# Outdoor security patrol robot

**Who and why**
- Parks, plants and car parks want night rounds without a guard on foot. An unmanned wheeled robot patrols and sends sound and pictures to their control room.
- We sell through dealers, who repair it with hand tools.

**Goals**
- Carry a zoom camera and a night camera, lenses at least 1.5 m up. They look all round without unwinding, and from 60° down to 60° up.
- Patrol for 8 hours at 1 m/s; reach 1.8 m/s on open ground.
- Climb 10° ramps, and turn round on a 1.5 m path.
- On touching a person ahead or behind, stop before anything that can't give way reaches them.
- With a flat battery, one person can still push it clear.

**Limits**
- 750 mm wide, 2.0 m high, 125 kg.
- 90 mm ground clearance.
- IP55, -20 to 60 °C.

**Loads**
- A person (800 N) steps on the end of whatever sticks out furthest.
- Hoisted for transport: 620 N up on one lifting point.

**Must fit**
- Our 48 V dock: two sprung fingers 72 mm apart, 285 mm above the ground, reaching 130 mm out from its face.
- Our stock satellite antennas, 132 mm across, with 5/8-11 UNC threads. They give position and heading.

**Volume and cost**
- 100 a year.
- Works cost up to €12,000 each. All moulds and patterns together: €30,000.

**Making**
- We are a sheet-metal and light-vehicle shop.
- Two fitters build every robot, and no press tools will be bought.

**Design reasoning**

**Turning on a narrow path**

I start with the turn, because it decides the chassis. With steered front wheels at 35° lock and a 520 mm wheelbase, the rear axle's middle runs at 520/tan 35° = 743 mm. Half the robot's width comes on top, so the circle is over 2.1 m. That needs shunting on a 1.5 m path. Four fixed wheels, driven left against right, turn about the middle and need no steering gear.

The price is torque. At the 125 kg limit each wheel carries 125 × 9.81/4 = 307 N, and at a friction of 0.8 its tyre holds 245 N. With a 560 mm track and a 520 mm wheelbase, 245 × 260/382 = 167 N of that runs along the wheel. On a 400 mm tyre this is 33 N m. A 700 mm wheelbase would ride more steadily but ask for 38 N m. A 10° ramp, with 36 N of rolling drag, takes only (213 + 36) × 0.2/4 = 12 N m a wheel, so the turn governs.

A 400 W motor with a 15:1 planetary gearbox gives 18 N m, which is too little on its own. A 15 to 30 tooth chain doubles it: 18 × 2 × 0.97 = 35 N m, with 63 at peak for turning on a ramp. A larger gearbox straight on each axle would put two 210 mm motors end to end, and the tub is 244 mm wide inside. So the motors lie across it, one above the other, and drive through chains in side cases. Peak chain pull is 63/0.0456 = 1.4 kN, inside the gearbox's 1.5 kN side load, but only just; the maker has to confirm it at the sprocket. An idler on an eccentric post takes up chain wear.

Each axle runs in two 6205 bearings, 58 mm apart. The wheel's weight puts 437 N on the outer one, and 245 N sideways at the tread adds 845 N. The overhung sprocket at peak pull puts 1.38 × 111/58 = 2.6 kN on the inner one. Both are small for bearings rated near 14 kN. There are no springs, only the tyres. On rough ground one wheel will go light, and I accept that for a patrol on paths.

**A light tub with the weight low**

The tub is 4 mm aluminium 5052, laser-cut, bent and welded. Its two sides weigh about 4 kg; in steel of the same thickness they would weigh 12, and the mass limit has no room for that. The 15 kg battery sits between the motor pairs, on a hatch in the floor. Wheels and chain cases block a side drawer, and the electronics lie above, so it goes down and out on two long screws. That is a workshop job on stands, not a swap on patrol.

A flat deck closes the tub and carries drivers, converters, relay and computer, all bought. The 48 V, 50 Ah pack gives 2,400 × 0.9/235 = 9.2 hours, counting an estimated 199 W for electronics and 36 W for rolling, before the drives' own losses.

**Skin within the mould budget**

An injection mould for a body a metre long would swallow the whole tooling budget. Welded and ground sheet would take the fitters' hours instead. I vacuum-form the shell and the upper housing in ASA, with 1.5° draft and 16 mm edges on the shell, and cut the openings on a router. The same budget sends the camera housings to sand casting, with one pattern for both cover halves and one for both pods. Plates and bent brackets are laser-cut, round parts are turned from bar or tube, and only the head's cheeks and worm brackets are milled from solid.

Formed ASA shouldn't carry a hoist. Aluminium hoops front and rear guard the shell and take the sling. Their screws run from bulkheads inside, through steel sleeves in the shell, into the hoops' posts. The bulkheads bolt down to ears on the tub. A 620 N pull at one post, 28 mm out from the shell, puts 620 × 28/46 = 377 N on one M6 screw.

**A bumper that can be stepped on**

A bar fixed to two rods as one sledge could jam when struck near its end. I pin the bar to both rods, one through a slot, so each rod slides its 50 mm alone and the bar swings.

The person's weight sizes the rods. With 800 N placed 300 mm from the middle, the nearer rod takes 800 × 395/190 = 1,663 N. Over 132 mm to the middle of its bush that gives 383 MPa in an 18 mm rod. The spring's pin hole, further in, sees 71% of the moment on a cut section: about 430 MPa. Tempered 42CrMo4 yields near 750. A 14 mm rod would reach 815 MPa at the bush alone.

Range sensors at both ends slow the robot to 0.2 m/s within 2 m of anything. A switch on each rod opens after about 4 mm. With 60 ms of delay and 0.6 g of braking, the robot then needs 12 + 3 = 15 mm. At 0.3 m/s it would need 18 + 8 = 26, and near the front bar's ends that would use up the whole gap to the hoop behind it.

The sides have no bumper, and a corner that swings round could squeeze someone against a wall. So each side has three range sensors, one between the wheels and one near each end. They stop a turn when anything is inside its 1.35 m circle.

**Eyes above the cars**

A telescopic mast would add seals and a drive, and a fixed one already fits under 2 m. The mast is a 75 mm square aluminium tube over a steel post. It has to come off, because the shell drops over the post through a 108 mm hole that the head could never pass.

Pan and tilt each have a drive of the same design. The cameras ask for an estimated 0.3 N m, and a small stepper running at 0.22 N m can't give that directly. A 60:1 worm at 23% efficiency gives 0.22 × 60 × 0.23 = 3 N m. Its 3.2° lead angle locks, so the head holds still without power or a brake. A slip clutch guards the teeth when somebody pulls on a pod.

A slip ring in the pan spindle lets the head turn endlessly. The camera leads run through the hollow tilt shaft, and stops at 95° protect them.

**Plugs, water and the build**

Everything on the shell leaves through one connector under the service lid. Mast and head have a plug each. Fans draw air through filters under the deck, and it leaves by felt-backed vents. Whatever passes a vent runs off outside a coaming on the roof.

The fitters weld and coat the frames first. Then come bumpers, motors, chain cases, deck, mast foot, shell, mast, head, battery and wheels. Breaker and fuses are reached through the lid. A chain is tightened with its wheel and cover off.

**Against the brief**

Three changes needed before release aren't in the model yet: it still has the 60 °C battery, too short a front bumper and too heavy a mast foot.

- **Width:** met, 662 mm of 750 over the bumper's end plugs.
- **Turning:** met on space, a 1.35 m circle over the bumper corners, for a 1.5 m path.
- **Height:** met, 1,711 mm of 2,000, or about 1,755 with the pods tilted up.
- **Lens height:** met, 1,650 mm level and still over 1,570 looking straight down (1,500 asked).
- **View:** met, endless pan and 90° of tilt either way, where 60° is enough.
- **Clearance:** met, just under 110 mm below the battery screws, above the 90 needed.
- **Speed:** met, 3,000 rpm/30 on a 400 mm tyre is 2.09 m/s, over the 1.8.
- **Ramp:** met on torque, 12 N m against 35.
- **Mass:** to be tested. I design for 110 kg, but adding up the groups gives nearer 124, which leaves almost nothing of the 125. The longer bumper will need more than that, so the steel mast foot must get lighter.
- **Eight hours:** to be tested; 9.2 by the sum above, less with the drives' losses and in the cold. Eight hours leave 2,400 × 0.9/8 − 235 = 35 W for those losses; more would need a larger pack.
- **Touch stop:** missed at 1 m/s for a person who steps out close in front, the rest to be tested. The hoop stands only 33 to 34 mm behind the front bar's face. In the middle 4 + 15 = 19 mm fits. At the hoop's lower corners, 286 mm out, the switch opens after 4 × 381/190 = 8 mm, and 8 + 15 = 23 mm leaves 10. The price is that the robot gets past people more slowly. All this holds only once the end sensors have slowed it: at 1 m/s it would need 60 + 85 = 145 mm. So how surely they see a person has to be tested too. For one too close to slow for, the bar needs about 8 + 145 − 33 = 120 mm more room ahead of the hoop, with travel and thicker rods to match. Straight and as wide as now, it would then sweep 1.57 m, so bar and hoop need drawn-in corners to turn on the path. At the sides only the range sensors protect a person. How well they see a leg beside the tyres, close up and between two of them, has to be tested, and so does whether they still let the robot turn between walls on a 1.5 m path, only (1,500 − 1,350)/2 = 75 mm outside its turning circle.
- **Step load:** to be tested. The rods hold by the sums above, the bar with 800 × 205/1,331 = 123 MPa against about 210; the lug welds and the tub's end need proof.
- **Hoisting:** to be tested with a real sling. The tow frames lie below the centre of gravity and are never for lifting.
- **Pushing when flat:** to be tested. A held button frees the brakes from a standby battery, but the gearboxes still drag; the push has to be measured.
- **IP55:** to be tested with dust and jets, vents first.
- **Temperature:** missed at the hot end, the rest to be tested. The battery's own limit is 60 °C, with no allowance for sun, and in 60 °C air its own heat and the motors' already take it past that. Before release it needs a pack with a higher limit, for charging as well; how much higher has to be measured in the closed tub. It may cost capacity or weight, and the sums above leave little of either.
- **Dock:** met. The contacts sit at 72 mm centres, 286 mm up and 107 mm behind the bumper's face, within the fingers' 130.
- **Antennas:** met, on 5/8-11 studs 734 mm apart.
- **Cost and tooling:** not costed. Parts and hours have to be priced against €12,000, moulds and patterns against €30,000. Formed skins, shared patterns, laser-cut sheet and one head drive used twice serve them.
- **Making:** no press tools. Two fitters' hours for 100 a year have to be counted.
- **Repair:** screws and plugs suit hand tools; changing the tight wheel bearings has to be tried.
- **Sound and pictures:** the radio's reach isn't shown and needs a trial on site.

design.py (build123d, millimetres) builds the pieces and their assembly, and ends with product, the parts list, where each made piece names the folder of its shop programs. Its other words: bodies: what moves as one, the first standing still; joins: how the copies of a body hold; joints: a tree, each at 0 in the pose drawn; stops: copies that meet at the end of a range; loops: pins that close a linkage; couples: gears, screws, belts and cables; rolls: how it runs on the floor; springs: their two ends; cables: drawn only; order: each copy with the way it comes from, and how far; show: about six seconds of the product at work; along: threaded on before the wire is fixed; yearly: how many are made in a year; spec: the ratings, loads, sizes and flows of such a product; drives: what moves each axis; tolerances: datums, sizes and fits that matter, by piece. Part 1 of 6:

FILE: design.py
"""Outdoor security patrol robot: four skid-steered wheels, a mast and a twin-lens pan and tilt head. It faces -y; its left side is +x."""

import math
from bisect import bisect
from itertools import accumulate

from build123d import *


# ---------------------------------------------------------------- sizes
# Wheels: 3.50-9 tyre on a 9 inch rim, four M10 studs on a 100 circle
TYRE_D, TYRE_W, TRACK, WHEELBASE = 400, 100, 560, 520
AXLE_Z = TYRE_D / 2
RIM_D, BEAD_D, RIM_W, RIM_DISC, RIM_WINDOWS = 254, 228.6, 76, 12, 10
STUD_CIRCLE, HUB_D, HUB_FLANGE, HUB_PILOT, HUB_L, HUB_WASHER = 100, 124, 14, 56, 30, (10.5, 38, 6)

# Tub: its ends lean out toward the top
TUB_HALF, TUB_T, TUB_BEND, TUB_FLOOR_Z, TUB_TOP_Z, TUB_END, NOSE_LEAN = 126, 4, 5, 120, 337, 495, 24
TUB_FOOT = TUB_END - (TUB_TOP_Z - TUB_FLOOR_Z) * math.tan(math.radians(NOSE_LEAN))
CASE_X, CASE_T, CASE_BEND, CASE_END, CASE_LIP = 200, 5, 6.5, 340, 45
PILLAR_D, PILLAR_L, CASE_TAPE = 22, CASE_X - CASE_T - TUB_HALF, 6
PILLARS = [(y, z) for y in (-308, 0, 308) for z in (154, 295)]
BATTERY, BATTERY_FOOT, BATTERY_FEET = (230, 220, 195), (24, 8), [(x, y) for x in (-85, 85) for y in (-75, 75)]
BATTERY_WAY, HATCH, HATCH_GASKET = (234, 230), (252, 290, 4), (248, 244, 6)
HATCH_SCREWS, LOWERING_SCREWS = [(20, -130), (100, -130), (-100, 130), (0, 130)], [(-100, -130), (100, 130)]  # one is off the middle, so the pack goes in one way only
BATTERY_PLUG, BATTERY_SOCKET, BATTERY_SOCKET_AT, BATTERY_SOCKET_SCREWS = (64, 20, 16), (100, 36, 20), (-40, -50), [(-42, 0), (42, 0)]
DRAIN_D, DRAIN_SKIRT, DRAIN_HOLE, DRAIN_HOLES, DRAIN_CIRCLE = 6, 30, 4.5, 6, 19  # an umbrella valve's stem and skirt, and the flow holes under the skirt
DRAINS, HATCH_DRAINS = [(0, 30 - TUB_FOOT), (0, TUB_FOOT - 30)], [(0, -100), (0, 100)]
NOSE_SCREW_DOWN = (24, 62)
EDGE_BREAK = 0.3  # the cut edges of the tub's sides and the cases' walls are chamfered by this

# Chain drive, 06B-1: the motors lie across the tub, one above the other
PITCH, ROLLER, LINKS, MOTOR_TEETH, AXLE_TEETH, TOOTH_W, CHAIN_CENTRES = 9.525, 6.35, 48, 15, 30, 5.3, 118
LINK_H, MOTOR_DROP = 8.26, 38
MOTOR_Y = WHEELBASE / 2 - math.sqrt(CHAIN_CENTRES ** 2 - MOTOR_DROP ** 2)
MOTOR_SIDE, MOTOR_L, MOTOR_SPIGOT, MOTOR_CIRCLE, MOTOR_SHAFT, MOTOR_SHAFT_L, MOTOR_SOCKETS = 60, 210, 50, 70, 16, 30, (174, 158)
SPROCKET_X, MOTOR_SPROCKET_L, AXLE_SPROCKET_L = 142, 20, 28
CHAIN_X = SPROCKET_X + TOOTH_W / 2
CHAIN_WINDOW, CHAIN_WINDOWS = (56, 126), [(y, 209) for y in (-116, 116)]  # behind the tyres: here a chain is joined and its slack is felt
CHAIN_COVER, CHAIN_COVER_SCREWS = (84, 144, 2), [(x, y) for x in (-35, 35) for y in (-58, 58)]
# A 6005 bearing presses on each chain's back. Its post is an eccentric, borne by the case and by the tub; half a turn takes up 1.6% of wear. From the motor: toward the axle, and across
IDLER_BEARING, IDLER_PIVOT, IDLER_THROW, IDLER_SET = (25, 47, 12), (45, -44), 6, -60
IDLER_POST_D, IDLER_FLANGE, IDLER_DOWEL, IDLER_LOCK_R, IDLER_STEP = 30, (58, 8), (8, 16), 24, 15

# Axle unit, by distance from the robot's middle: two 6205 C3 bearings, tight on the axle (k5) and sliding in the housing (H7), a DIN 472 circlip and a 32 x 52 lip seal
WHEEL_BEARING, PRESS = (25, 52, 15), 0.02  # PRESS: the interference of a bearing's seat
AXLE_X, INNER_BEARING_X, OUTER_BEARING_X, WHEEL_SEAL_X, HUB_X = 129, 190, 248, 267, 276
COLLAR_X, COLLAR_D, SPROCKET_BORE = OUTER_BEARING_X + WHEEL_BEARING[2], 32, 24
HOUSING_X, HOUSING_SPIGOT, HOUSING_D, HOUSING_FLANGE, HOUSING_CIRCLE = 186, 62, 104, 12, 84
KEY_W, KEY_H, KEY_SEAT, KEY_L, AXLE_KEYS = 8, 7, 4, 22, (158, 290)  # DIN 6885

# Deck and what stands on it
DECK_T, DECK_FRONT, DECK_REAR, DECK_R, SILL_X = 3, -519.5, 497.5, 3, 192
DECK_Z = TUB_TOP_Z + DECK_T
MAST_Y, DECK_SCREW_X, DECK_SCREW_Y = 95, 170, (-305, -145, -45, 45, 145, 305)
PEDESTAL_SCREWS = [(x, y) for x in (-DECK_SCREW_X, DECK_SCREW_X) for y in DECK_SCREW_Y[3:5]]
DECK_SCREWS = [(x, y) for x in (-DECK_SCREW_X, DECK_SCREW_X) for y in DECK_SCREW_Y if (x, y) not in PEDESTAL_SCREWS]
WAY_X, WAY_Y, WAY_D = 45, 308, 40
WAYS = [(x, y) for x in (-WAY_X, WAY_X) for y in (-WAY_Y, WAY_Y)]
DRIVER, DRIVER_Y, DRIVER_EARS = (150, 90, 40), 385, [(x, y) for x in (-82, 82) for y in (-30, 30)]
RESISTOR, RESISTOR_X, RESISTOR_Y, RESISTOR_EARS = (60, 40, 20), 142, 346, [(-36, 0), (36, 0)]
STANDBY, STANDBY_EARS = (70, 80, 45), [(-41, 0), (41, 0)]
FANS, FAN, FAN_H, FAN_HOLES, INLET_D, LOUVRE, LOUVRE_H, INLET_MAT_T = [(-161, -405), (161, -405)], 60, 25, 50, 54, (62, 62, 3), 12, 8
RAIL_Y, RAIL_L, RAIL_SCREWS = 242, 380, (-148, 148)  # EN 60715, 35 x 7.5
MODULES = {  # place on the rail, width, length across it, height
    "Converter 24 V": (-140, 40, 125, 118), "Converter 12 V": (-99, 32, 125, 106), "Contactor": (-56, 44, 90, 80), "Terminal block": (-12, 40, 85, 50),
    "Breaker": (28, 36, 85, 70), "Fuse block 24 V": (63, 30, 85, 60), "Fuse block 12 V": (88, 18, 85, 60), "Safety relay": (121, 45, 101, 124), "Amplifier": (161, 32, 90, 60)}
TRAY, TRAY_Y, MOUNT_H = (300, 250, 2), -130, 15
TRAY_MOUNTS = [(x, y) for x in (-137, 137) for y in (-112, 112)]
TRAY_Z = DECK_Z + MOUNT_H + TRAY[2]
COMPUTER, COMPUTER_AT, COMPUTER_EARS = (170, 130, 55), (-40, -35), [(x, y) for x in (-60, 60) for y in (-72, 72)]
ROUTER, ROUTER_AT, ROUTER_EARS = (120, 60, 30), (-55, 85), [(-67, 0), (67, 0)]
RECEIVER, RECEIVER_AT, RECEIVER_EARS = (80, 60, 30), (78, 85), [(-47, 0), (47, 0)]
BOARD_T, VEHICLE_BOARD, VEHICLE_BOARD_AT, BOARD_RISE = 1.6, (70, 110), (100, -35), 6
VEHICLE_BOARD_HOLES = [(x, y) for x in (-30, 30) for y in (-50, 50)]
VEHICLE_PLUGS = {"supply": (14, 46), "head": (-14, 49), "computer": (-29, 20), "drivers": (-29, 5), "beacon": (-29, -24), "right lamps": (-16, -49), "front sensors": (0, -49), "left lamps": (16, -49), "rear sensors": (29, 5), "fans": (29, -24)}

# Pedestal and mast
PEDESTAL, PEDESTAL_T, POST, POST_WALL, POST_TOP_Z = (380, 160, 40), 4, 70, 4, 900
POST_WAY_Z, POST_WAY_D, GUSSET_H, NUT_BAR, POST_CAP = 440, 36, 70, (20, 127, 10), (66, 66, 4)
SIDE_GUSSET, SIDE_GUSSET_Y = (145, 10), 25  # its length and its height at the tip
SOCKET_HOLE, SOCKET_DEEP, SOCKET_FLANGE, SOCKET_THREAD, PLUG_L, SOCKET_SCREWS = 30, 14, 3, 28, 45, [(x, y) for x in (-16, 16) for y in (-16, 16)]
SHELF, SHELF_Z, MAST_REST = (150, 60, 4), 484, (40, 20, 4)
BODY_SOCKET, BODY_SOCKET_HOLE, BODY_SOCKET_SCREWS, BODY_PLUG = (140, 43, 4), (108, 35), [(x, y) for x in (-65, 65) for y in (-16, 16)], (120, 43, 56)  # EN 175301-801, size 24 B
BODY_SOCKET_H, BODY_INSERT, BODY_LUG, HEAD_SOCKET_D, HEAD_SOCKET_DEEP, HEAD_SOCKET_BACK, HEAD_PLUG = 29, (104, 33), (2, 16, 8), 16, 11, 3, (14, 19, 26)
MAST, MAST_WALL, MAST_FOOT_Z, MAST_SCREW_Z = 75, 2, 700, (798, 869)
POST_SHIFT = POST / 2 - MAST / 2 + MAST_WALL  # the screws draw the post into the mast's front right corner
HEAD_Z, PLATE, PLATE_T, COLLAR, COLLAR_H, COLLAR_FREE = 1500, 150, 6, 100, 25, 18
MAST_TOP_Z = HEAD_Z - 2 * PLATE_T - COLLAR_H
PLATE_POSTS = [(x, y) for x in (-62, 62) for y in (-62, 62)]
MAST_CAMERA_Z, RADIO_Z, RADIO_COVER, RADIO_SCREW_Z, AERIAL_AT = 1413, 1082, (70, 40, 158), 23, (-22, 16)
RADIO_EARS, RADIO_WAY_Z, RADIO_WAY_D = (14, 112), 70, 12

# Shell: upright faces with draft, a broad chamfer and a flat top
WALL, DRAFT, SHELL_R = 3, 1.5, 16
SKIRT_Z, CHIN_Z, SHOULDER_Z, TOP_Z = 305, 338, 550, 610
SHELL_HALF, SHELL_FRONT, SHELL_REAR = 289, -519, 497
TOP_HALF, TOP_FRONT, TOP_REAR = 230, -403, 448
ARCH_Z, ARCH_R, TRIM_R, LINER_R, LINER_DEPTH, FRONT_ARCH_TURN = 213, 233, 255, 228, 88, 4
LAMP_X, LAMP_Z, LAMP_HOLE, CAMERA_HOLE = 210, 468, 48, 22
SONAR_X, SONAR_Z, SONAR_HOLE = (-243, 0, 243), 365, 16
SIDE_SONARS = [(-430, 440), (0, SONAR_Z), (430, 440)]  # in each side, clear of the arches: y, z
SPEAKER_Z, SPEAKER_HOLE, MARKER_Y, MARKER_Z, MARKER_HOLE = 463, 66, -426, 500, 12
BEACON_AT, BEACON_D, BEACON_H, BEACON_CIRCLE = (-176, -138), 94, 106, 66
ANTENNAS, ANTENNA_D, ANTENNA_TOP_Z, ANTENNA_H, STALK_D, STALK_WALL = [(205, -316), (205, 418)], 132, 918, 54, 25, 3
STALK_THREAD, STALK_COLLAR = 15.875, 4  # 5/8-11 UNC
STALK_HOLE, STALK_PLATE, STALK_PLATE_HOLE = 16.5, (110, 84, 4), (39, 21)
STALK_L = ANTENNA_TOP_Z - ANTENNA_H - TOP_Z - 2 * STALK_COLLAR
POST_HOLE = 108
SERVICE_WAY, SERVICE_Y = (180, 150, 12), 247  # through the upper housing and the roof, over the rail
COAMING, COAMING_TOP_Z, COAMING_REAR_Z = (120, 36, 332), 738, 640  # inside: half width, front, rear
GUARD, GUARD_Z, GUARD_D, GUARD_WALL, GUARD_R, GUARD_OUT = (596, 122), 472, 20, 4, 40, 28
GUARD_POST_X, GUARD_POST_T, GUARD_FOOT, GUARD_GAP = 128, 12, 23, 0.5
GUARD_SCREWS = [(x, GUARD_Z + z) for x in (-GUARD_POST_X, GUARD_POST_X) for z in (-GUARD_FOOT, GUARD_FOOT)]
GUARD_SLEEVE = (6.4, 10)  # it takes the screw's force past the plastic
BULKHEAD_HALF, BULKHEAD_T, BULKHEAD_FOOT, BULKHEAD_ROWS, RIB_X, RIB_H = 175, 3, 62, (26, 48), 153, 165
TUB_EAR, SHELL_SCREW_HOLE = (32, 66, 8), 8
BULKHEAD_SCREW_X = TUB_HALF + TUB_EAR[0] / 2
BULKHEAD_SCREWS = [(x, y) for x in (-BULKHEAD_SCREW_X, BULKHEAD_SCREW_X) for y in BULKHEAD_ROWS]

# Upper housing: half width, front and rear at its foot and at its top
UPPER_TOP_Z, UPPER_FOOT, UPPER_CROWN, UPPER_R = 770, (183, -52, 440), (126, 36, 357), 8
FRONT_VENT, SIDE_VENTS = (730, -126, 126, 8), [(730, 28, 196, 6), (686, 240, 386, 9)]  # height, from, to, width
MAT_T, MAT_LAP = 2, 5
TAPE_T, TAPE_GAP, DRAIN_GAP = 3, 2, 20  # foam tape, free and fitted, and its gaps under the upper housing
BUTTON_Z, BUTTON_X, BUTTON_HOLE, SWITCH_PLATE = 690, (-75, 75, -24, 24), 22.5, (240, 90, 2)  # two stops, key, brake release
LID, LID_FRAME_T, LID_GASKET, LID_SCREWS = (220, 190, 2), 3, (194, 164, 6), [(x, y) for x in (-102, 0, 102) for y in (-87, 0, 87) if x or y]
CLEAT_X, CLEAT_Y, CLEAT_W, CLEAT_T = 155, (60, 200, 340), 40, 2

# Bumpers: each bar is pinned to two rods that slide on their own, so that a blow near an end swings it and can't jam it. A reach is taken from the robot's middle
BAR_D, BAR_WALL, BAR_L, BAR_Z, BAR_REACH, ROD_X, SLEEVE_D, BUFFER = 32, 2, 640, 163, 578, 95, 32, (32, 25)
STROKE, ROD_D, ROD_PLAY, ROD_PIN, SLEEVE_WALL, BUSH, BUSH_FLANGE, WIPER = 50, 18, 0.4, (4, 30), 5, (24, 11), (32, 8), (26, 5)
BUSH_PRESS, BUSH_BORE = 0.2, 18.5  # the acetal bush stays tight in its steel sleeve in frost; its bore closes as it is pressed in
PIVOT_REACH, PIVOT_PIN, PIVOT_PLAY, ROD_TIP, PIVOT_LUG_R, PIVOT_LUG_T, PIVOT_SLOT = 549, (8, 32), 0.3, 10, 14, 6, 7
GUIDE, GUIDE_REACH, GUIDE_SCREWS, FLAG, FLAG_UP = (44, 90, 12), 252, (-14, 14), (46, 60, 4), 16
SWITCH_D, SWITCH_L, SWITCH_UP, SWITCH_GAP = 12, 60, 34, 1
SPRING_D, SPRING_WIRE, SPRING_COILS, SPRING_FITTED, SPRING_FREE, SPRING_WASHER = 24, 2, 18, 120, 165, (19, 34, 3)
# On the tub's ends, down the slope from its top edge and out from it: the frames that carry the rods, by which the robot is towed and lashed but never lifted, and the charging contacts
TOW_D, TOW_DOWN, TOW_OUT, UPRIGHT_T, UPRIGHT_DOWN, UPRIGHT_OUT, UPRIGHT_SCREWS = 14, 107, 20, 10, 79, 34, (92, 155)
CONTACT_DOWN, CONTACT_X, CONTACT, CONTACT_PITCH, INSULATOR, INSULATOR_SCREW = 50, 36, (54, 34, 4), 30, (170, 44, 10), 75
CONTACT_SLEEVE, CONTACT_WASHER, LUG_T, LUG_ARM = (4.3, 8), (4.3, 12, 1), 0.8, 9

# Head, from the top of its plate
TILT_H, POD_X, POD_FRONT, POD_BACK, POD_SIDE = 150, 130, -65, 85, 50
CAST_WALL, CAST_DRAFT, CAST_STOCK, CAST_FILLET, SKIRT_GAP, SEAM, SEAM_TAPE = 3.5, 1.2, 2, 2.5, 3, 1.4, 2
COVER_ROWS = [(z, -b, b, -a, a, n, -CAST_STOCK) for z, a, b, n in [(0, 76, 76, 2), (50, 76, 76, 2), (72, 75, 75, 2.1), (92, 74, 70, 2.6), (112, 72, 64, 3.4), (135, 72, 63, 4), (175, 72, 62, 4), (211, 72, 61, 4)]]
POD_ROWS = [(y, -a, a, -b, b, n) for y, a, b, n in [(POD_FRONT, 47, 47, 2), (-52, 48, 47.5, 2.1), (-32, 49, 49, 2.8), (-8, 49, 49, 3.6), (50, 48, 49, 3.8), (87, 45, 48, 3.8)]]
BEZEL_D, BEZEL_T, GLASS_D, GLASS_T, LENS_HOLE, LED_CIRCLE, LEDS, BEZEL_CIRCLE = 93, 12, 72, 2, 48, 59, 12, 83
VENT_AT, COVER_SCREWS, COVER_SEAT = (20, -67.6, 95), [(-12, 100), (12, 100)], 65
# Both head joints: 6804 bearings and a 60:1 worm pair of module 0.7, turned by a NEMA 17 stepper
HEAD_BEARING, BEARING_LIP, WORM_BEARING, WORM_LIP, SUNK, DOWEL = (20, 32, 7), 28, (5, 16, 5), 12, 2, (4, 14)
MODULE, WHEEL_TEETH, WHEEL_W, WORM_D, WORM_LEAD, WORM_L, WORM_CENTRES, WORM_H = 0.7, 60, 8, 12.6, 2.2, 16, 27.4, 26
LEAD_ANGLE, BACKLASH = math.degrees(math.atan(WORM_LEAD / math.pi / WORM_D)), 0.02
COLLAR_SCREW_H, MAGNET_H, WORM_SCREW, SWITCH_R = 13, 5, -11.5, 24
# Slip clutch: two nested disc springs press the wheel on a collar with 2 kN. It slips at about 5.6 N m, 45 N by hand on a pod
CLUTCH_D, DISC, DISC_CONE, CLUTCH_WASHER, HEAD_CIRCLIP = 30, (20.4, 40, 1), 0.35, (20, 28, 2), (19, 1.2, 1.3)  # DIN 471, 20 x 1.2: groove, ring, groove's width
TILT_STOP, STOP_COLLAR, STOP_DIMPLE, STOP_LUG_R = 95, (34, 9), (5.1, 2.5), 22.5
STEPPER, STEPPER_L, STEPPER_PILOT, STEPPER_HOLES, STEPPER_FACE = 42, 30, 22, 31, 21.5
STEPPER_RELIEF, STEPPER_ROOM = (52, 16), 1  # milled inside the cast cover, round the pan motor's rear corner
BRACKET_W, BRACKET_BASE, BRACKET_WALL, BRACKET_SCREWS, BRACKET_DOWELS, THRUST_FACE, KEEPER = 22, 7.5, 5, (-7, 7), [(6, -12), (6, 12)], 17, 10.4
FOOT_D, FOOT_T, FOOT_CIRCLE, FOOT_BORE, SPINDLE_CIRCLE, SPINDLE_BORE = 120, 10, 100, 30, 42, 12.5
PAN_BOSS_H, PAN_BEARING_H, PAN_FACE_H, PAN_PLATE_D, PAN_PLATE_T = 17, (27, 42), 51, 135, 8
PAN_SEAL, PAN_LAND_H, PAN_LEAD_IN, PAN_SHOULDER, PAN_SHOULDER_BREAK = (24, HEAD_BEARING[1], 7), 23.5, 1.7, 22, 0.1  # the seal's land tapers to the 6804's shoulder, which is kept square: it bears the clutch's springs
SPINDLE_TOP_H, STAY_SCREWS, STAY_TURN, SKIRT_TAPE = 87, (42, 54), 20, 6
CHEEK_X, CHEEK_T, CHEEK_W, CHEEK_SCREWS, CHEEK_DOWELS = 49, 11, 60, (-12, 12), (-24, 24)
HEAD_BOARD, HEAD_BOARD_H, HEAD_BOARD_HOLES = (84, 68), 95, [(x, y) for x in (-24, 24) for y in (-28, 28)]
HEAD_PLUGS = {"slip ring": (0, 17), "pan motor": (36, 10), "tilt motor": (-36, 10), "tilt home": (36, 26), "pan home": (-36, 26), "left camera": (10, 28), "right camera": (-10, 28)}
SHAFT_HALF, SHAFT_BORE, SHAFT_WAY_X, SHAFT_WAY, FLAT, FLAT_W, POD_SCREW_X = 94, 12, 8, (24, 8), 0.6, 6, 90.5
POD_HUB_D, POD_HUB_T, POD_HUB_CIRCLE, POD_BOSS, POD_MOUTH = 58, 3, 50, 30, 74
LAMP_RING, RING_RISE, PLATE_RISE, CAMERA, CAMERA_PLATE_T = (70, 46), 5, 10, (42, 46, 85), 2
CAMERA_SCREWS, LEAD_HOLE = [(-17, -19.5), (17, 19.5)], 7

# Threads: pitch, clearance hole, and the holes of a self-clinching nut and standoff
THREAD_PITCH = {3: 0.5, 4: 0.7, 5: 0.8, 6: 1, 8: 1.25, 10: 1.5}
CLEAR = {3: 3.4, 4: 4.5, 5: 5.5, 6: 6.6, 8: 9, 10: 11}
CLINCH, STANDOFF = {4: 5.4, 5: 6.4, 6: 8.7}, {4: 7.1, 6: 8.7}
UP, DOWN = (Align.CENTER, Align.CENTER, Align.MIN), (Align.CENTER, Align.CENTER, Align.MAX)
FLIP = Rot(180, 0, 0)


# ---------------------------------------------------------------- helpers
def sin(degrees):
    return math.sin(math.radians(degrees))


def cos(degrees):
    return math.cos(math.radians(degrees))


def circle_of(d, count, start=0):
    return [(d / 2 * cos(start + 360 * k / count), d / 2 * sin(start + 360 * k / count)) for k in range(count)]


def wall_plane(turn, reach, z, lean):
    """A leaning outer face, reach from the middle at height z, turned about z from the front. Its x runs to the right, its y up the face from the floor."""
    origin = (0, -reach - z * math.tan(math.radians(lean)), 0)
    return Plane(Rot(0, 0, turn) * Plane(origin, (1, 0, 0), (0, -cos(lean), sin(lean))).location)


def on_wall(plane, x, z, out=0):
    """The place on such a face at height z."""
    return plane.location * Pos(x, z / plane.y_dir.Z, out)


def upper_wall(turn, k):
    foot, crown = (v * (-1 if turn == 0 else 1) for v in (UPPER_FOOT[k], UPPER_CROWN[k]))
    return wall_plane(turn, foot, TOP_Z, math.degrees(math.atan2(foot - crown, UPPER_TOP_Z - TOP_Z)))


FRONT, LEFT, REAR, RIGHT = (wall_plane(90 * k, reach, SHOULDER_Z, DRAFT) for k, reach in enumerate((-SHELL_FRONT, SHELL_HALF, SHELL_REAR, SHELL_HALF)))
UPPER_FRONT, UPPER_LEFT, UPPER_REAR, UPPER_RIGHT = (upper_wall(90 * k, i) for k, i in enumerate((1, 0, 2, 0)))
SIDES = [(LEFT, 1), (RIGHT, -1)]  # with the sign of y along each
NOSE = Plane((0, -TUB_END, TUB_TOP_Z), (1, 0, 0), (0, -cos(NOSE_LEAN), -sin(NOSE_LEAN))).location
ENDS = [NOSE, Rot(0, 0, 180) * NOSE]


def drill(d, depth, *places):
    """Holes down from the places."""
    with Locations(*places):
        Cylinder(d / 2, depth, align=DOWN, mode=Mode.SUBTRACT)


def tap(d, depth, *places):
    """Blind tapped holes: the core hole runs three pitches past the thread."""
    drill(d, depth, *places)
    drill(round(d - THREAD_PITCH[d], 1), depth + 3 * THREAD_PITCH[d], *places)


def holes(d, places):
    """Round holes in a sketch."""
    with Locations(*places):
        Circle(d / 2, mode=Mode.SUBTRACT)


def drain_holes(thickness, *places):
    """The seat of an umbrella valve: a hole for its stem, and flow holes round it."""
    drill(DRAIN_D, thickness, *places)
    drill(DRAIN_HOLE, thickness, *[place * Pos(p) for place in places for p in circle_of(DRAIN_CIRCLE, DRAIN_HOLES)])


def strip(points, thickness, radius):
    """The section of a bent sheet that lies to the left of the points; radius is the inner one."""
    line = [Vector(p) for p in points]
    lefts = [Vector(0, 0, 1).cross(b - a).normalized() for a, b in zip(line, line[1:])]
    back = [p + (u + v) * (thickness / (1 + u.dot(v))) for p, u, v in zip(line, lefts[:1] + lefts, lefts + lefts[-1:])]
    with BuildSketch() as sheet:
        Polygon(*line, *back[::-1], align=None)
        for p, q, u, v in zip(line[1:], back[1:], lefts, lefts[1:]):
            outer, inner = (p, q) if u.cross(v).Z > 0 else (q, p)
            fillet(sheet.vertices().sort_by_distance(inner)[0], radius)
            fillet(sheet.vertices().sort_by_distance(outer)[0], radius + thickness)
    return sheet.sketch


def profile(outside, inside=(), edge=0.5, rim=None, ends=()):
    """Half the section of a turned piece as (radius, z), from steps (diameter, up to z) that start at z = 0. Its outer corners are chamfered by edge; with rim, those of its largest diameter by that.
    ends: {diameter: (deep, long)} for a step that ends in a chamfer of its own."""
    def stairs(steps):
        return [(d / 2, z) for (d, end), (_, start) in zip(steps, [(0, 0), *steps]) for z in (start, end)]
    corners = [Vector(p) for p in stairs(outside) + stairs(inside or [(0, outside[-1][1])])[::-1]]
    points = []
    for a, b, c in zip(corners[-1:] + corners, corners, corners[1:] + corners[:1]):
        size = min(rim if rim and 2 * b.X == max(outside)[0] else edge, (b - a).length, (c - b).length)
        if 2 * b.X in ends and c.X < b.X:
            deep, long = ends[2 * b.X]
            points += [b - Vector(0, long), b - Vector(deep, 0)]
        elif b.X > 0 and (b - a).cross(c - b).Z > 0 and size >= 0.3:
            points += [b - (b - a).normalized() * size, b + (c - b).normalized() * size]
        else:
            points.append(b)
    return list(dict.fromkeys((round(p.X, 3), round(p.Y, 3)) for p in points))


def half_section(points):
    """A face to revolve about z."""
    return Plane.XZ * Face(Wire.make_polygon(points))


def groove(inner, outer, z, width):
    with BuildSketch(Plane.XZ) as ring:
        with Locations(((inner + outer) / 4, z + width / 2)):
            Rectangle((outer - inner) / 2, width)
    revolve(ring.sketch, Axis.Z, mode=Mode.SUBTRACT)


def faceted(levels, radius, wall=0):
    """A solid through rectangles (z, half width, front, rear), with its edges rounded; with wall, the room inside it."""
    with BuildPart() as hull:
        ConvexPolyhedron([(x, y, z) for z, half, *ends in levels for x in (-half, half) for y in ends])
        offset(amount=-radius, kind=Kind.INTERSECTION)
        offset(amount=radius - wall)
    return hull.part


def section(x, y0, y1, z0, z1, n, mid, slope, side):
    """The outline across X at x: y0 to y1 wide at height mid, z0 to z1 high. n: 2 an ellipse, 3 full, 6 nearly square; (above, below) if they differ. Both halves lean in from mid by slope, the draft."""
    y, half, edges = (y0 + y1) / 2, (y1 - y0) / 2, []
    for high, power in zip((z1 - mid, z0 - mid), n if isinstance(n, tuple) else (n, n)):
        if abs(high) < 1e-6:
            edges.append(Edge.make_line((x, y1, mid), (x, y0, mid)))
            continue
        lean = min(slope * abs(high), 0.6 * half)
        turns = [k * math.pi / 400 for k in range(401)]
        rise = [abs(math.sin(t)) ** (2 / power) if 0 < k < 400 else 0 for k, t in enumerate(turns)]
        fine = [Vector(x, y + (half - lean * r) * math.copysign(abs(math.cos(t)) ** (2 / power), math.cos(t)), mid + high * r) for t, r in zip(turns, rise)]
        run = [0, *accumulate((b - a).length for a, b in zip(fine, fine[1:]))]
        spots = [(bisect(run, s := run[-1] * k / 12) - 1, s) for k in range(1, 12)]
        points = [fine[0], *(fine[i] + (fine[i + 1] - fine[i]) * ((s - run[i]) / (run[i + 1] - run[i])) for i, s in spots), fine[-1]]
        ways = [Vector(0, -lean, way * high).normalized() * (run[-1] / 12) for way in (1, -1)]
        edges.append(Edge.make_spline(points, ways, parameters=list(range(13)), scale=False))
    return Wire([edges[side < 0], Edge.make_line((x, y0, mid), (x, y1, mid))] if side else edges)


def rounded(s, depth, how):
    """Rows that close the end s over depth: a "dome", a barrel about "y" or "z" (which narrows at its tip, for draft), or "flat" with an edge of that radius."""
    x, y0, y1, z0, z1, n, mid = s
    y, out = (y0 + y1) / 2, []
    for f in (0.12, 0.2, 0.3, 0.4, 0.5, 0.6, 0.7, 0.8, 0.87, 0.93, 0.97, 0.99, 1):
        fy, fz = {"dome": (f, f), "y": (1, f), "z": (f, 1 - (1 - f) ** 4 * 1.3), "flat": (1, 1)}[how]
        edge = abs(depth) * (1 - f) * (how == "flat")
        out.append((x + depth * (1 - math.sqrt(1 - f * f)), y + (y0 - y) * fy + edge, y + (y1 - y) * fy - edge, mid + (z0 - mid) * fz + edge, mid + (z1 - mid) * fz - edge, n, mid))
    return out


def even(rows):
    """Rows at even steps, on curves that pass through the given ones and never overshoot them: a loft through uneven sections bulges."""
    flat = [(*r[:5], *(r[5] if isinstance(r[5], tuple) else (r[5], r[5])), r[6]) for r in rows]
    steps = [math.hypot(b[0] - a[0], max(abs(v - u) for u, v in zip(a[1:5], b[1:5]))) for a, b in zip(flat, flat[1:])]
    rates = [[(v - u) / h for u, v in zip(a, b)] for a, b, h in zip(flat, flat[1:], steps)]
    slopes = [rates[0], *([2 * p * q / (p + q) if p * q > 0 else 0 for p, q in zip(a, b)] for a, b in zip(rates, rates[1:])), rates[-1]]
    out, count = [], min(max(round(sum(steps) / 15), 20), 40)
    for i in range(count):
        s, k = i * sum(steps) / (count - 1), 0
        while k < len(steps) - 1 and s > steps[k]:
            s, k = s - steps[k], k + 1
        t, h = s / steps[k], steps[k]
        r = [(1 + 2 * t) * (1 - t) ** 2 * a + t * (1 - t) ** 2 * h * p + t * t * (3 - 2 * t) * b + t * t * (t - 1) * h * q for a, b, p, q in zip(flat[k], flat[k + 1], slopes[k], slopes[k + 1])]
        out.append((*r[:5], (r[5], r[6]), r[7]))
    return out


def laid(rows, wall, start, end, past):
    rows = [(*r[:5], r[5] if len(r) > 5 else 2.5, r[6] if len(r) > 6 else (r[3] + r[4]) / 2) for r in rows]
    if wall:
        slope = lambda k, i: (rows[min(k + 1, len(rows) - 1)][i] - rows[max(k - 1, 0)][i]) / (rows[min(k + 1, len(rows) - 1)][0] - rows[max(k - 1, 0)][0])
        rows = [(r[0], *(r[i] + wall * math.hypot(1, slope(k, i)) * (1 if i % 2 else -1) for i in range(1, 5)), *r[5:]) for k, r in enumerate(rows)]
    for way, how in ((1, start), (-1, end)):
        first, rest = (rows[0], rows[1:]) if way > 0 else (rows[-1], rows[-2::-1])
        first = (first[0] + way * (wall if how else -past * bool(wall)), *first[1:])
        rows = ((rounded(first, way * max(how[0] - wall, 1), how[1]) if how else [first]) + rest)[::way]
    return even(rows)


def body(rows, wall=0.0, start=None, end=None, side=0, past=1.0, draft=1.5, at=Plane.XY):
    """A smooth solid along X through rows (x, y0, y1, z0, z1, n, mid); n and mid may be left off; mid = z0 (a flat bottom) is for solid bodies with square or dome ends only.
    start, end: (depth, "dome", "y", "z" or "flat") closes that end inside the first or last x, round or with an edge radius, and the next row lies further in than depth; None cuts it square and leaves it open.
    With wall: the room inside, which runs past an open end. side: 1 or -1 gives only what lies above or below mid; a room then reaches 1 past it, so that a half shell is the one less the other. at: where X, Y and Z lie."""
    rows = [(*r[:6], r[6] - side * bool(wall)) for r in laid(rows, wall, start, end, past)]
    near = [(rows[max(k - 1, 0)], rows[min(k + 1, len(rows) - 1)]) for k in range(len(rows))]
    steep = [min(math.hypot(1, max(abs(b[1] - a[1]), abs(b[2] - a[2])) / (b[0] - a[0])), 4) for a, b in near]
    return Solid.make_loft([at * section(*r, math.tan(math.radians(draft)) * s, side) for r, s in zip(rows, steep)])


# ---------------------------------------------------------------- skin
def shell_form(wall=0, below=30):
    flare = (SHOULDER_Z - SKIRT_Z + below) * math.tan(math.radians(DRAFT))
    return faceted([(SKIRT_Z - below, SHELL_HALF + flare, SHELL_FRONT - flare, SHELL_REAR + flare), (SHOULDER_Z, SHELL_HALF, SHELL_FRONT, SHELL_REAR), (TOP_Z, TOP_HALF, TOP_FRONT, TOP_REAR)], SHELL_R, wall)


ARCHES = [on_wall(side, sign * y, ARCH_Z) for y in (-WHEELBASE / 2, WHEELBASE / 2) for side, sign in SIDES]
LAMPS = [on_wall(FRONT, x, LAMP_Z) for x in (-LAMP_X, LAMP_X)]
BODY_CAMERAS = [on_wall(end, 0, LAMP_Z) for end in (FRONT, REAR)]
SONARS = [on_wall(end, x, SONAR_Z) for end in (FRONT, REAR) for x in SONAR_X] + [on_wall(side, sign * y, z) for side, sign in SIDES for y, z in SIDE_SONARS]
SPEAKERS = [on_wall(side, 0, SPEAKER_Z) for side, _ in SIDES]
MARKERS = [on_wall(side, sign * MARKER_Y, MARKER_Z) for side, sign in SIDES]
GUARD_FEET = [on_wall(end, x, z) for end in (FRONT, REAR) for x, z in GUARD_SCREWS]
BEACON_SCREWS = [Pos(*BEACON_AT, TOP_Z) * Pos(p) for p in circle_of(BEACON_CIRCLE, 3)]
CLEATS = [Pos(sign * CLEAT_X, y, TOP_Z) * Rot(0, 0, 90 - 90 * sign) for sign in (1, -1) for y in CLEAT_Y]
# The shell's drilled holes, by diameter
SHELL_HOLES = [(LAMP_HOLE, LAMPS), (CAMERA_HOLE, BODY_CAMERAS), (SONAR_HOLE, SONARS), (MARKER_HOLE, MARKERS), (GUARD_SLEEVE[1] + 0.5, GUARD_FEET),
               (CLEAR[5], BEACON_SCREWS), (7, CLEATS), (STALK_HOLE, [Pos(x, y, TOP_Z) for x, y in (BEACON_AT, *ANTENNAS)])]


def make_shell():
    outer, room = shell_form(), shell_form(WALL)
    with BuildPart() as shell:
        add(outer)
        add(room, mode=Mode.SUBTRACT)
        split(bisect_by=Plane.XY.offset(SKIRT_Z))
        for d, places in ((2 * ARCH_R, ARCHES), (SPEAKER_HOLE + 0.5, SPEAKERS)):
            with Locations(*[p * Rot(2 * DRAFT, 0, 0) for p in places]):  # square to the other side, on which the shell lies
                Cylinder(d / 2, 40, mode=Mode.SUBTRACT)
        with Locations(on_wall(FRONT, 0, CHIN_Z)):  # the front ends higher than the sides
            Box(3 * SHELL_HALF, 100, 200, align=(Align.CENTER, Align.MAX, Align.CENTER), mode=Mode.SUBTRACT)
        with Locations((0, MAST_Y, TOP_Z)):
            Cylinder(POST_HOLE / 2, 4 * WALL, mode=Mode.SUBTRACT)
        with BuildSketch(Plane((0, SERVICE_Y, TOP_Z))):
            RectangleRounded(*SERVICE_WAY)
        extrude(amount=2 * WALL, both=True, mode=Mode.SUBTRACT)
        for d, places in SHELL_HOLES:
            drill(d, 3 * WALL, *[p * Pos(0, 0, WALL) for p in places])
    return shell.part


def upper_form(wall=0, below=30):
    foot = [a + (a - b) * below / (UPPER_TOP_Z - TOP_Z) for a, b in zip(UPPER_FOOT, UPPER_CROWN)]
    return faceted([(TOP_Z - below, *foot), (UPPER_TOP_Z, *UPPER_CROWN)], UPPER_R, wall)


BUTTONS = [on_wall(UPPER_REAR, x, BUTTON_Z) for x in BUTTON_X]
LID_SEAT = Pos(0, SERVICE_Y, UPPER_TOP_Z)
LID_HOLES = (STANDOFF[4] + 0.9, [LID_SEAT * Pos(p) for p in LID_SCREWS])
# Each vent: its face, middle, length and width
VENTS = [(face, on_wall(face, sign * (a + b) / 2, z), b - a, w) for face, sign, slots in ((UPPER_FRONT, 1, [FRONT_VENT]), (UPPER_LEFT, 1, SIDE_VENTS), (UPPER_RIGHT, -1, SIDE_VENTS)) for z, a, b, w in slots]
VENT_MATS = {"Front vent mat": (0,), "Upper vent mat": (1, 3), "Lower vent mat": (2, 4)}  # the vents that each covers


MAST_HOLE = (MAST + 3, MAST + 3, 5.5)


def make_upper_housing():
    outer, room = upper_form(), upper_form(WALL)
    with BuildPart() as housing:
        add(outer)
        add(room, mode=Mode.SUBTRACT)
        split(bisect_by=Plane.XY.offset(TOP_Z + TAPE_GAP))
        with BuildSketch(Plane.XY.offset(UPPER_TOP_Z)):
            with Locations((0, MAST_Y)):
                RectangleRounded(*MAST_HOLE)
            with Locations((0, SERVICE_Y)):
                RectangleRounded(*SERVICE_WAY)
        extrude(amount=2 * WALL, both=True, mode=Mode.SUBTRACT)
        for _, place, length, width in VENTS:
            with BuildSketch(Plane(place)):
                SlotOverall(length, width)
            extrude(amount=2 * WALL, both=True, mode=Mode.SUBTRACT)
        for d, places in ((BUTTON_HOLE, BUTTONS), LID_HOLES):
            drill(d, 3 * WALL, *[p * Pos(0, 0, WALL) for p in places])
    return housing.part


def make_service_lid():
    return flat_plate(LID, (CLEAR[4], LID_SCREWS))


def make_lid_frame():
    """Bonded under the service opening; the lid is screwed to its standoffs."""
    with BuildPart() as frame:
        with BuildSketch():
            RectangleRounded(*LID[:2], 8)
            RectangleRounded(*SERVICE_WAY, mode=Mode.SUBTRACT)
            holes(STANDOFF[4], LID_SCREWS)
        extrude(amount=LID_FRAME_T)
    return frame.part


def make_coaming():
    """A strip bent round the roof's openings. What comes through a vent strikes it and runs off outside it; at the back it is low, for the switches' leads."""
    half, front, rear = COAMING
    ring = strip([(0.25, rear), (half, rear), (half, front), (-half, front), (-half, rear), (-0.25, rear)], WALL, WALL)
    with BuildPart() as coaming:
        extrude(ring, COAMING_TOP_Z - TOP_Z, (0, 0, 1))
        with Locations((0, rear - 3 * WALL, COAMING_REAR_Z - TOP_Z)):
            Box(3 * half, 5 * WALL, COAMING_TOP_Z - TOP_Z, align=(Align.CENTER, Align.MIN, Align.MIN), mode=Mode.SUBTRACT)
    return coaming.part


def liner_form(wall=0):
    """The round dish that an arch liner is cut from, on the plate that gives its flange; with wall, the room inside it."""
    grow, slope = WALL - wall, math.tan(math.radians(3))
    corner, top = (LINER_R + grow / cos(3) - grow * slope, grow), LINER_DEPTH - wall
    with BuildPart() as dish:
        with BuildSketch(Plane.XZ) as half:
            Polygon((0, -20), (TRIM_R + 15, -20), (TRIM_R + 15, grow), corner, (corner[0] - (top - grow) * slope, top), (0, top), align=None)
            fillet(half.vertices().filter_by(lambda v: abs(v.X - corner[0]) < 1e-6), 1 + wall)
            fillet(half.vertices().filter_by(lambda v: 0 < v.X < LINER_R and v.Y + v.Z > LINER_DEPTH / 2), 12 - wall)
        revolve(axis=Axis.Z)
    return dish.part


REAR_CHORD = SKIRT_Z - ARCH_Z
FRONT_CHORD = REAR_CHORD + 17


def make_arch_liner(chord):
    outer, room = liner_form(), liner_form(WALL)
    with BuildPart() as liner:
        add(outer)
        add(room, mode=Mode.SUBTRACT)
        Cylinder(TRIM_R, 3 * LINER_DEPTH, mode=Mode.INTERSECT)
        split(bisect_by=Plane((0, chord, 0), z_dir=(0, 1, 0)))
    return liner.part


def make_front_arch_liner():
    return make_arch_liner(FRONT_CHORD)


def make_rear_arch_liner():
    return make_arch_liner(REAR_CHORD)


SILL_Z = DECK_Z + TAPE_GAP


def make_sill():
    """Closes the shell's underside beside the deck, against spray."""
    side, front, rear = (on_wall(face, 0, SILL_Z + WALL, -WALL - 0.15).position for face in (LEFT, FRONT, REAR))
    back, half = side.X + 2 * WALL - LINER_DEPTH, math.sqrt((LINER_R + WALL) ** 2 - (SILL_Z - ARCH_Z) ** 2)
    with BuildPart() as sill:
        with BuildSketch() as flat:
            Polygon((SILL_X, front.Y), (side.X, front.Y), (side.X, rear.Y), (SILL_X, rear.Y), align=None)
            fillet(flat.vertices().group_by(Axis.X)[-1], SHELL_R - WALL)
            with Locations((0, -WHEELBASE / 2), (0, WHEELBASE / 2)):
                Polygon((back, 6 - half), (side.X, -half - 0.5), (side.X, half + 0.5), (back, half - 6), align=None, mode=Mode.SUBTRACT)
            fillet(flat.vertices().group_by(Axis.X)[1], 10)
        extrude(amount=WALL)
    return sill.part


def make_guard_hoop():
    """One tube with four bends."""
    # Its ends are butt welded under the middle; the root gap is drawn open
    w, h = GUARD[0] / 2, GUARD[1] / 2
    with BuildPart() as hoop:
        with BuildLine() as path:
            FilletPolyline((GUARD_GAP / 2, -h), (w, -h), (w, h), (-w, h), (-w, -h), (-GUARD_GAP / 2, -h), radius=GUARD_R)
        with BuildSketch(Plane((GUARD_GAP / 2, -h, 0), z_dir=(1, 0, 0))):
            Circle(GUARD_D / 2)
            Circle(GUARD_D / 2 - GUARD_WALL, mode=Mode.SUBTRACT)
        sweep(path=path.wire())
    return hoop.part


GUARD_TAP = (6, 16, *[Pos(0, y, GUARD_POST_T / 2) * Rot(0, -90, 0) for y in (-GUARD_FOOT, GUARD_FOOT)])


def make_guard_post():
    """x runs out from the shell, y up. The hoop lies in its two saddles."""
    with BuildPart() as post:
        with BuildSketch() as flat:
            with Locations((GUARD_OUT, 0)):
                Rectangle(GUARD_D, GUARD[1] - 14)
            with Locations((0, -GUARD_FOOT), (0, GUARD_FOOT)):
                Rectangle(GUARD_OUT, 18, align=(Align.MIN, Align.CENTER))
            fillet(flat.vertices().filter_by(lambda v: abs(v.X - GUARD_OUT + GUARD_D / 2) < 1e-6 and abs(v.Y) < 2 * GUARD_FOOT), 4)
            with Locations(*[(GUARD_OUT + GUARD_D / 2, y * GUARD[1] / 2) for y in (-1, 1)]):
                SlotCenterToCenter(GUARD_D, GUARD_D + 0.2, mode=Mode.SUBTRACT)
        extrude(amount=GUARD_POST_T)
        tap(*GUARD_TAP)
    return post.part


MAST_FRONT = Pos(0, -MAST / 2, -MAST_FOOT_Z) * Rot(90, 0, 0)
MAST_HOLES = [(CLEAR[8], [Rot(0, 0, turn) * MAST_FRONT * Pos(0, z) for turn in (0, -90) for z in MAST_SCREW_Z]),
              (RADIO_WAY_D, [MAST_FRONT * Pos(0, RADIO_Z + RADIO_WAY_Z)]), (24, [MAST_FRONT * Pos(0, MAST_CAMERA_Z)]), (3.3, [MAST_FRONT * Pos(0, RADIO_Z + z) for z in RADIO_EARS])]


def make_mast():
    """It stands on z = 0, front toward -y."""
    with BuildPart() as mast:
        with BuildSketch():
            RectangleRounded(MAST, MAST, 2 * MAST_WALL)
            RectangleRounded(MAST - 2 * MAST_WALL, MAST - 2 * MAST_WALL, MAST_WALL, mode=Mode.SUBTRACT)
        extrude(amount=MAST_TOP_Z - MAST_FOOT_Z)
        for d, places in MAST_HOLES:
            drill(d, 2 * MAST_WALL, *places)
    return mast.part


def make_mast_plate():
    with BuildPart() as plate:
        with BuildSketch():
            RectangleRounded(PLATE, PLATE, 6)
            holes(FOOT_BORE, [(0, 0)])  # the head's plug passes
            holes(CLEAR[6], PLATE_POSTS)
        extrude(amount=PLATE_T)
    return plate.part


COUNTERSINK = 2.24  # ISO 10642, in diameters
HEAD_PLATE_SINKS = [Pos(p) * FLIP for p in circle_of(FOOT_CIRCLE, 4, 45)]


def make_head_plate():
    with BuildPart() as plate:
        with BuildSketch():
            RectangleRounded(PLATE, PLATE, 6)
            holes(HEAD_SOCKET_D + 0.3, [(0, 0)])
            holes(CLEAR[6], PLATE_POSTS)
        extrude(amount=PLATE_T)
        with Locations(*HEAD_PLATE_SINKS):
            CounterSinkHole(CLEAR[6] / 2, COUNTERSINK * 6 / 2, counter_sink_angle=90)
    return plate.part


def make_mast_collar():
    """Two layers of closed-cell foam, squeezed 30% between the plates: they shut the gap under the head, round its plug."""
    with BuildPart() as collar:
        with BuildSketch():
            RectangleRounded(COLLAR, COLLAR, 6)
            holes(FOOT_BORE, [(0, 0)])
        extrude(amount=COLLAR_FREE)
    return collar.part


def make_mast_seal():
    """Its edge is a lip that the mast bends down by 1."""
    with BuildPart() as seal:
        with BuildSketch():
            RectangleRounded(MAST + 24, MAST + 24, 8)
            RectangleRounded(MAST - 2, MAST - 2, 2 * MAST_WALL - 1, mode=Mode.SUBTRACT)
        extrude(amount=3)
    return seal.part


def make_radio_cover():
    """Open toward the mast, at y = 0."""
    w, deep, high = RADIO_COVER
    with BuildPart() as cover:
        for wall, mode in ((0, Mode.ADD), (WALL, Mode.SUBTRACT)):
            with BuildSketch(Plane.YZ):
                Polygon((0, wall), (0, high - 1.3 * wall), (wall - deep, high - 34 - 0.5 * wall), (wall - deep, wall), align=None)
            block = extrude(amount=w / 2 - wall, both=True, mode=Mode.PRIVATE)
            add(block.fillet(7 - wall, [e for e in block.edges() if e.center().Y < -1]), mode=mode)
        drill(CLEAR[4], 2 * WALL, *[Pos(s * w / 2, -10, RADIO_SCREW_Z) * Rot(0, 90 * s, 0) for s in (-1, 1)])
        drill(10.5, 2 * WALL, Pos(AERIAL_AT[0], -AERIAL_AT[1], 0) * FLIP)
    return cover.part


def make_stalk():
    with BuildPart() as stalk:
        with BuildSketch():
            Circle(STALK_D / 2)
            Circle(STALK_D / 2 - STALK_WALL, mode=Mode.SUBTRACT)
        extrude(amount=STALK_L)
    return stalk.part


STALK_STUD, STALK_END_L, STALK_BORE = 18, 46, 8
STALK_END = profile([(STALK_THREAD, STALK_STUD), (32, STALK_STUD + STALK_COLLAR), (STALK_D - 2 * STALK_WALL - 0.2, STALK_END_L)], [(STALK_BORE, STALK_END_L)])
STALK_RELIEF = (12.8, STALK_STUD - 3.15, 3.15)


def make_stalk_end():
    """Glued into each end of a stalk; its 5/8-11 stud takes the antenna, or a nut under the shell."""
    with BuildPart() as end:
        revolve(half_section(STALK_END), Axis.Z)
        groove(STALK_RELIEF[0], STALK_THREAD + 1, *STALK_RELIEF[1:])
    return end.part


COVER_AXES = Plane((0, 0, 0), (0, 0, 1), (1, 0, 0))
TILT_SEAL, TILT_SEAL_X, TILT_HOLE = (20, 35, 7), 68, 26
COVER_MOUTH = Pos(TILT_SEAL_X + TILT_SEAL[2], 0, TILT_H) * Rot(0, 90, 0)

COVER_SEATS = [Pos(COVER_SEAT, y, z) * Rot(0, 90, 0) for y, z in COVER_SCREWS]
COVER_BOSS_X, COVER_SINK = CHEEK_X + CHEEK_T, 8.5
RELIEF_FLOOR = Pos(WORM_CENTRES + STEPPER / 2 + STEPPER_ROOM, STEPPER_FACE + STEPPER_L + STEPPER_ROOM - STEPPER_RELIEF[1] / 2, PAN_FACE_H + WORM_H) * Rot(0, -90, 0)
VENT_PLACE, VENT_HOLE = Plane(VENT_AT, z_dir=(0.13, -0.94, 0.31)).location, 6.2


def boss_roots(casting):
    """The edges where drafted bosses meet a lofted wall."""
    walls = casting.faces().filter_by(GeomType.BSPLINE).edges()
    return ShapeList(e for e in casting.faces().filter_by(GeomType.CONE).edges() if any(e.is_same(w) for w in walls))


def cover_form(wall=0):
    """Half of the head's housing, drawn from the sand along +x; with wall, the room inside it."""
    slope = math.tan(math.radians(CAST_DRAFT))
    crown = Matrix([[1, 0, 0, 0], [0, 1, 0, 0], [-slope, 0, 1, 0]])
    half = body(COVER_ROWS, wall, end=(24, "flat"), side=1, draft=CAST_DRAFT, at=COVER_AXES).transform_geometry(crown)
    return split(half, Plane((0, 0, SKIRT_GAP - bool(wall)), z_dir=(-slope, 0, 1)))


def make_cover_casting(stock):
    """stock stands on the bosses' faces."""
    outer, room = cover_form(), cover_form(CAST_WALL)
    seal_boss = revolve(half_section([(0, -10), (21.5, -10), (21.7, -5), (21.5 - 0.04 * stock, stock), (0, stock)]), Axis.Z)
    with BuildPart() as casting:
        add(outer)
        add(room, mode=Mode.SUBTRACT)
        with Locations(COVER_MOUTH):
            add(seal_boss)
        with Locations(*[seat * Pos(0, 0, COVER_BOSS_X - COVER_SEAT - stock) for seat in COVER_SEATS]):
            Cone(7 - 0.04 * stock, 7.46, 11.5 + stock, align=UP)
        fillet(boss_roots(casting.part), CAST_FILLET)
    return casting.part


def make_head_cover():
    """The +x half; the other is the same piece turned round."""
    casting = make_cover_casting(0)
    with BuildPart() as cover:
        add(casting)
        split(bisect_by=Plane.YZ.offset(SEAM / 2))
        drill(TILT_SEAL[1], TILT_SEAL[2], COVER_MOUTH)
        drill(TILT_HOLE, 12, COVER_MOUTH)
        drill(COVER_SINK, 12, *[seat * Pos(0, 0, 12) for seat in COVER_SEATS])
        drill(CLEAR[4], 6, *COVER_SEATS)
        drill(VENT_HOLE, 10, VENT_PLACE * Pos(0, 0, 2))
        with BuildSketch(RELIEF_FLOOR):
            SlotOverall(*STEPPER_RELIEF)
        extrude(amount=CAST_WALL, mode=Mode.SUBTRACT)
    return cover.part


POD_AXES = Plane((0, 0, 0), (0, 1, 0), (1, 0, 0))
POD_FACE = Pos(0, POD_FRONT, 0) * Rot(90, 0, 0)  # z looks forward
POD_PAD = Pos(-POD_SIDE, 0, 0) * Rot(0, -90, 0)  # z looks toward the head's middle
POD_RING_T, POD_BLEND, POD_PAD_T, POD_KEY_WAY = 9, 3.5, 7, (7, POD_FACE * Pos(POD_SCREW_X - POD_X, 0))  # the key reaches the hub's set screw here
BEZEL_SCREWS, POD_HUB_SCREWS = circle_of(BEZEL_CIRCLE, 4, 45), circle_of(POD_HUB_CIRCLE, 4, 45)


def pod_form(wall=0):
    pod = body(POD_ROWS, wall, end=(16, "dome"), draft=CAST_DRAFT, at=POD_AXES)
    for side in (-1, 1):  # the back is flattened, with draft
        pod = split(pod, Plane((0, POD_BACK - wall, 0), z_dir=(-side * sin(2), -cos(2), 0)))
    return pod


def pod_bosses(stock=0):
    """The ring that takes the bezel, and the pad for the hub."""
    r = BEZEL_D / 2 - 0.5
    ring = revolve(half_section([(0, 0), (0, -POD_RING_T), (r - POD_BLEND, -POD_RING_T), (r, -POD_RING_T - POD_BLEND), (r - 1, 0)]), Axis.Z)
    pad = revolve(half_section([(0, stock), (0, -POD_PAD_T), (POD_HUB_D / 2, -POD_PAD_T), (POD_HUB_D / 2 + POD_BLEND + 1, -POD_BLEND - 1), (POD_HUB_D / 2 - stock, stock)]), Axis.Z)
    with BuildPart() as bosses:
        with Locations(POD_FACE):
            add(ring)
        with Locations(POD_PAD):
            add(pad)
    return bosses.part


def make_pod():
    """The left pod about the tilt axis; the right one is the same piece upside down."""
    outer, room, bosses = pod_form(), pod_form(CAST_WALL), pod_bosses()
    with BuildPart() as pod:
        add(outer)
        add(room, mode=Mode.SUBTRACT)
        add(bosses)
        drill(POD_MOUTH, POD_RING_T, POD_FACE)
        drill(POD_KEY_WAY[0], POD_RING_T + 1.5, POD_KEY_WAY[1])
        drill(3, POD_RING_T + 1.5, *[POD_FACE * Pos(p) for p in BEZEL_SCREWS])
        drill(POD_BOSS + 0.2, POD_PAD_T, POD_PAD)
        drill(3, POD_PAD_T, *[POD_PAD * Pos(p) for p in POD_HUB_SCREWS])
    return pod.part


def make_lens_hood():
    """It lies round the bezel's upper two thirds, z forward; its peak reaches furthest."""
    with BuildPart() as hood:
        with BuildSketch():
            Circle(BEZEL_D / 2 + 3.5)
            Circle(BEZEL_D / 2 + 0.15, mode=Mode.SUBTRACT)
        extrude(amount=30)
        with BuildSketch(Plane.YZ):
            Polygon((-24, 0), (60, 0), (60, 26), (24, 24), (-24, 12), align=None)
        extrude(amount=BEZEL_D, both=True, mode=Mode.INTERSECT)
    return hood.part


BEZEL = profile([(BEZEL_D, BEZEL_T)], [(LENS_HOLE, BEZEL_T - GLASS_T), (GLASS_D + 0.2, BEZEL_T)])
RING_GAPS, LED_HOLE = circle_of(LED_CIRCLE, LEDS, 180 / LEDS), 7  # between the LEDs
RING_POSTS, RING_PLUG = RING_GAPS[::3], RING_GAPS[8]


def make_bezel():
    with BuildPart() as bezel:
        revolve(half_section(BEZEL), Axis.Z)
        drill(LED_HOLE, BEZEL_T, *[(x, y, BEZEL_T) for x, y in circle_of(LED_CIRCLE, LEDS)])
        drill(CLEAR[3], BEZEL_T, *[(x, y, BEZEL_T) for x, y in BEZEL_SCREWS])
        drill(3, BEZEL_T, *[(x, y, BEZEL_T) for x, y in RING_POSTS])
    return bezel.part


# ---------------------------------------------------------------- chassis
MOTORS = [(-MOTOR_Y, AXLE_Z - MOTOR_DROP), (MOTOR_Y, AXLE_Z + MOTOR_DROP)]  # on the left side: y, z
MOTOR_HOLES = circle_of(MOTOR_CIRCLE, 4, 45)
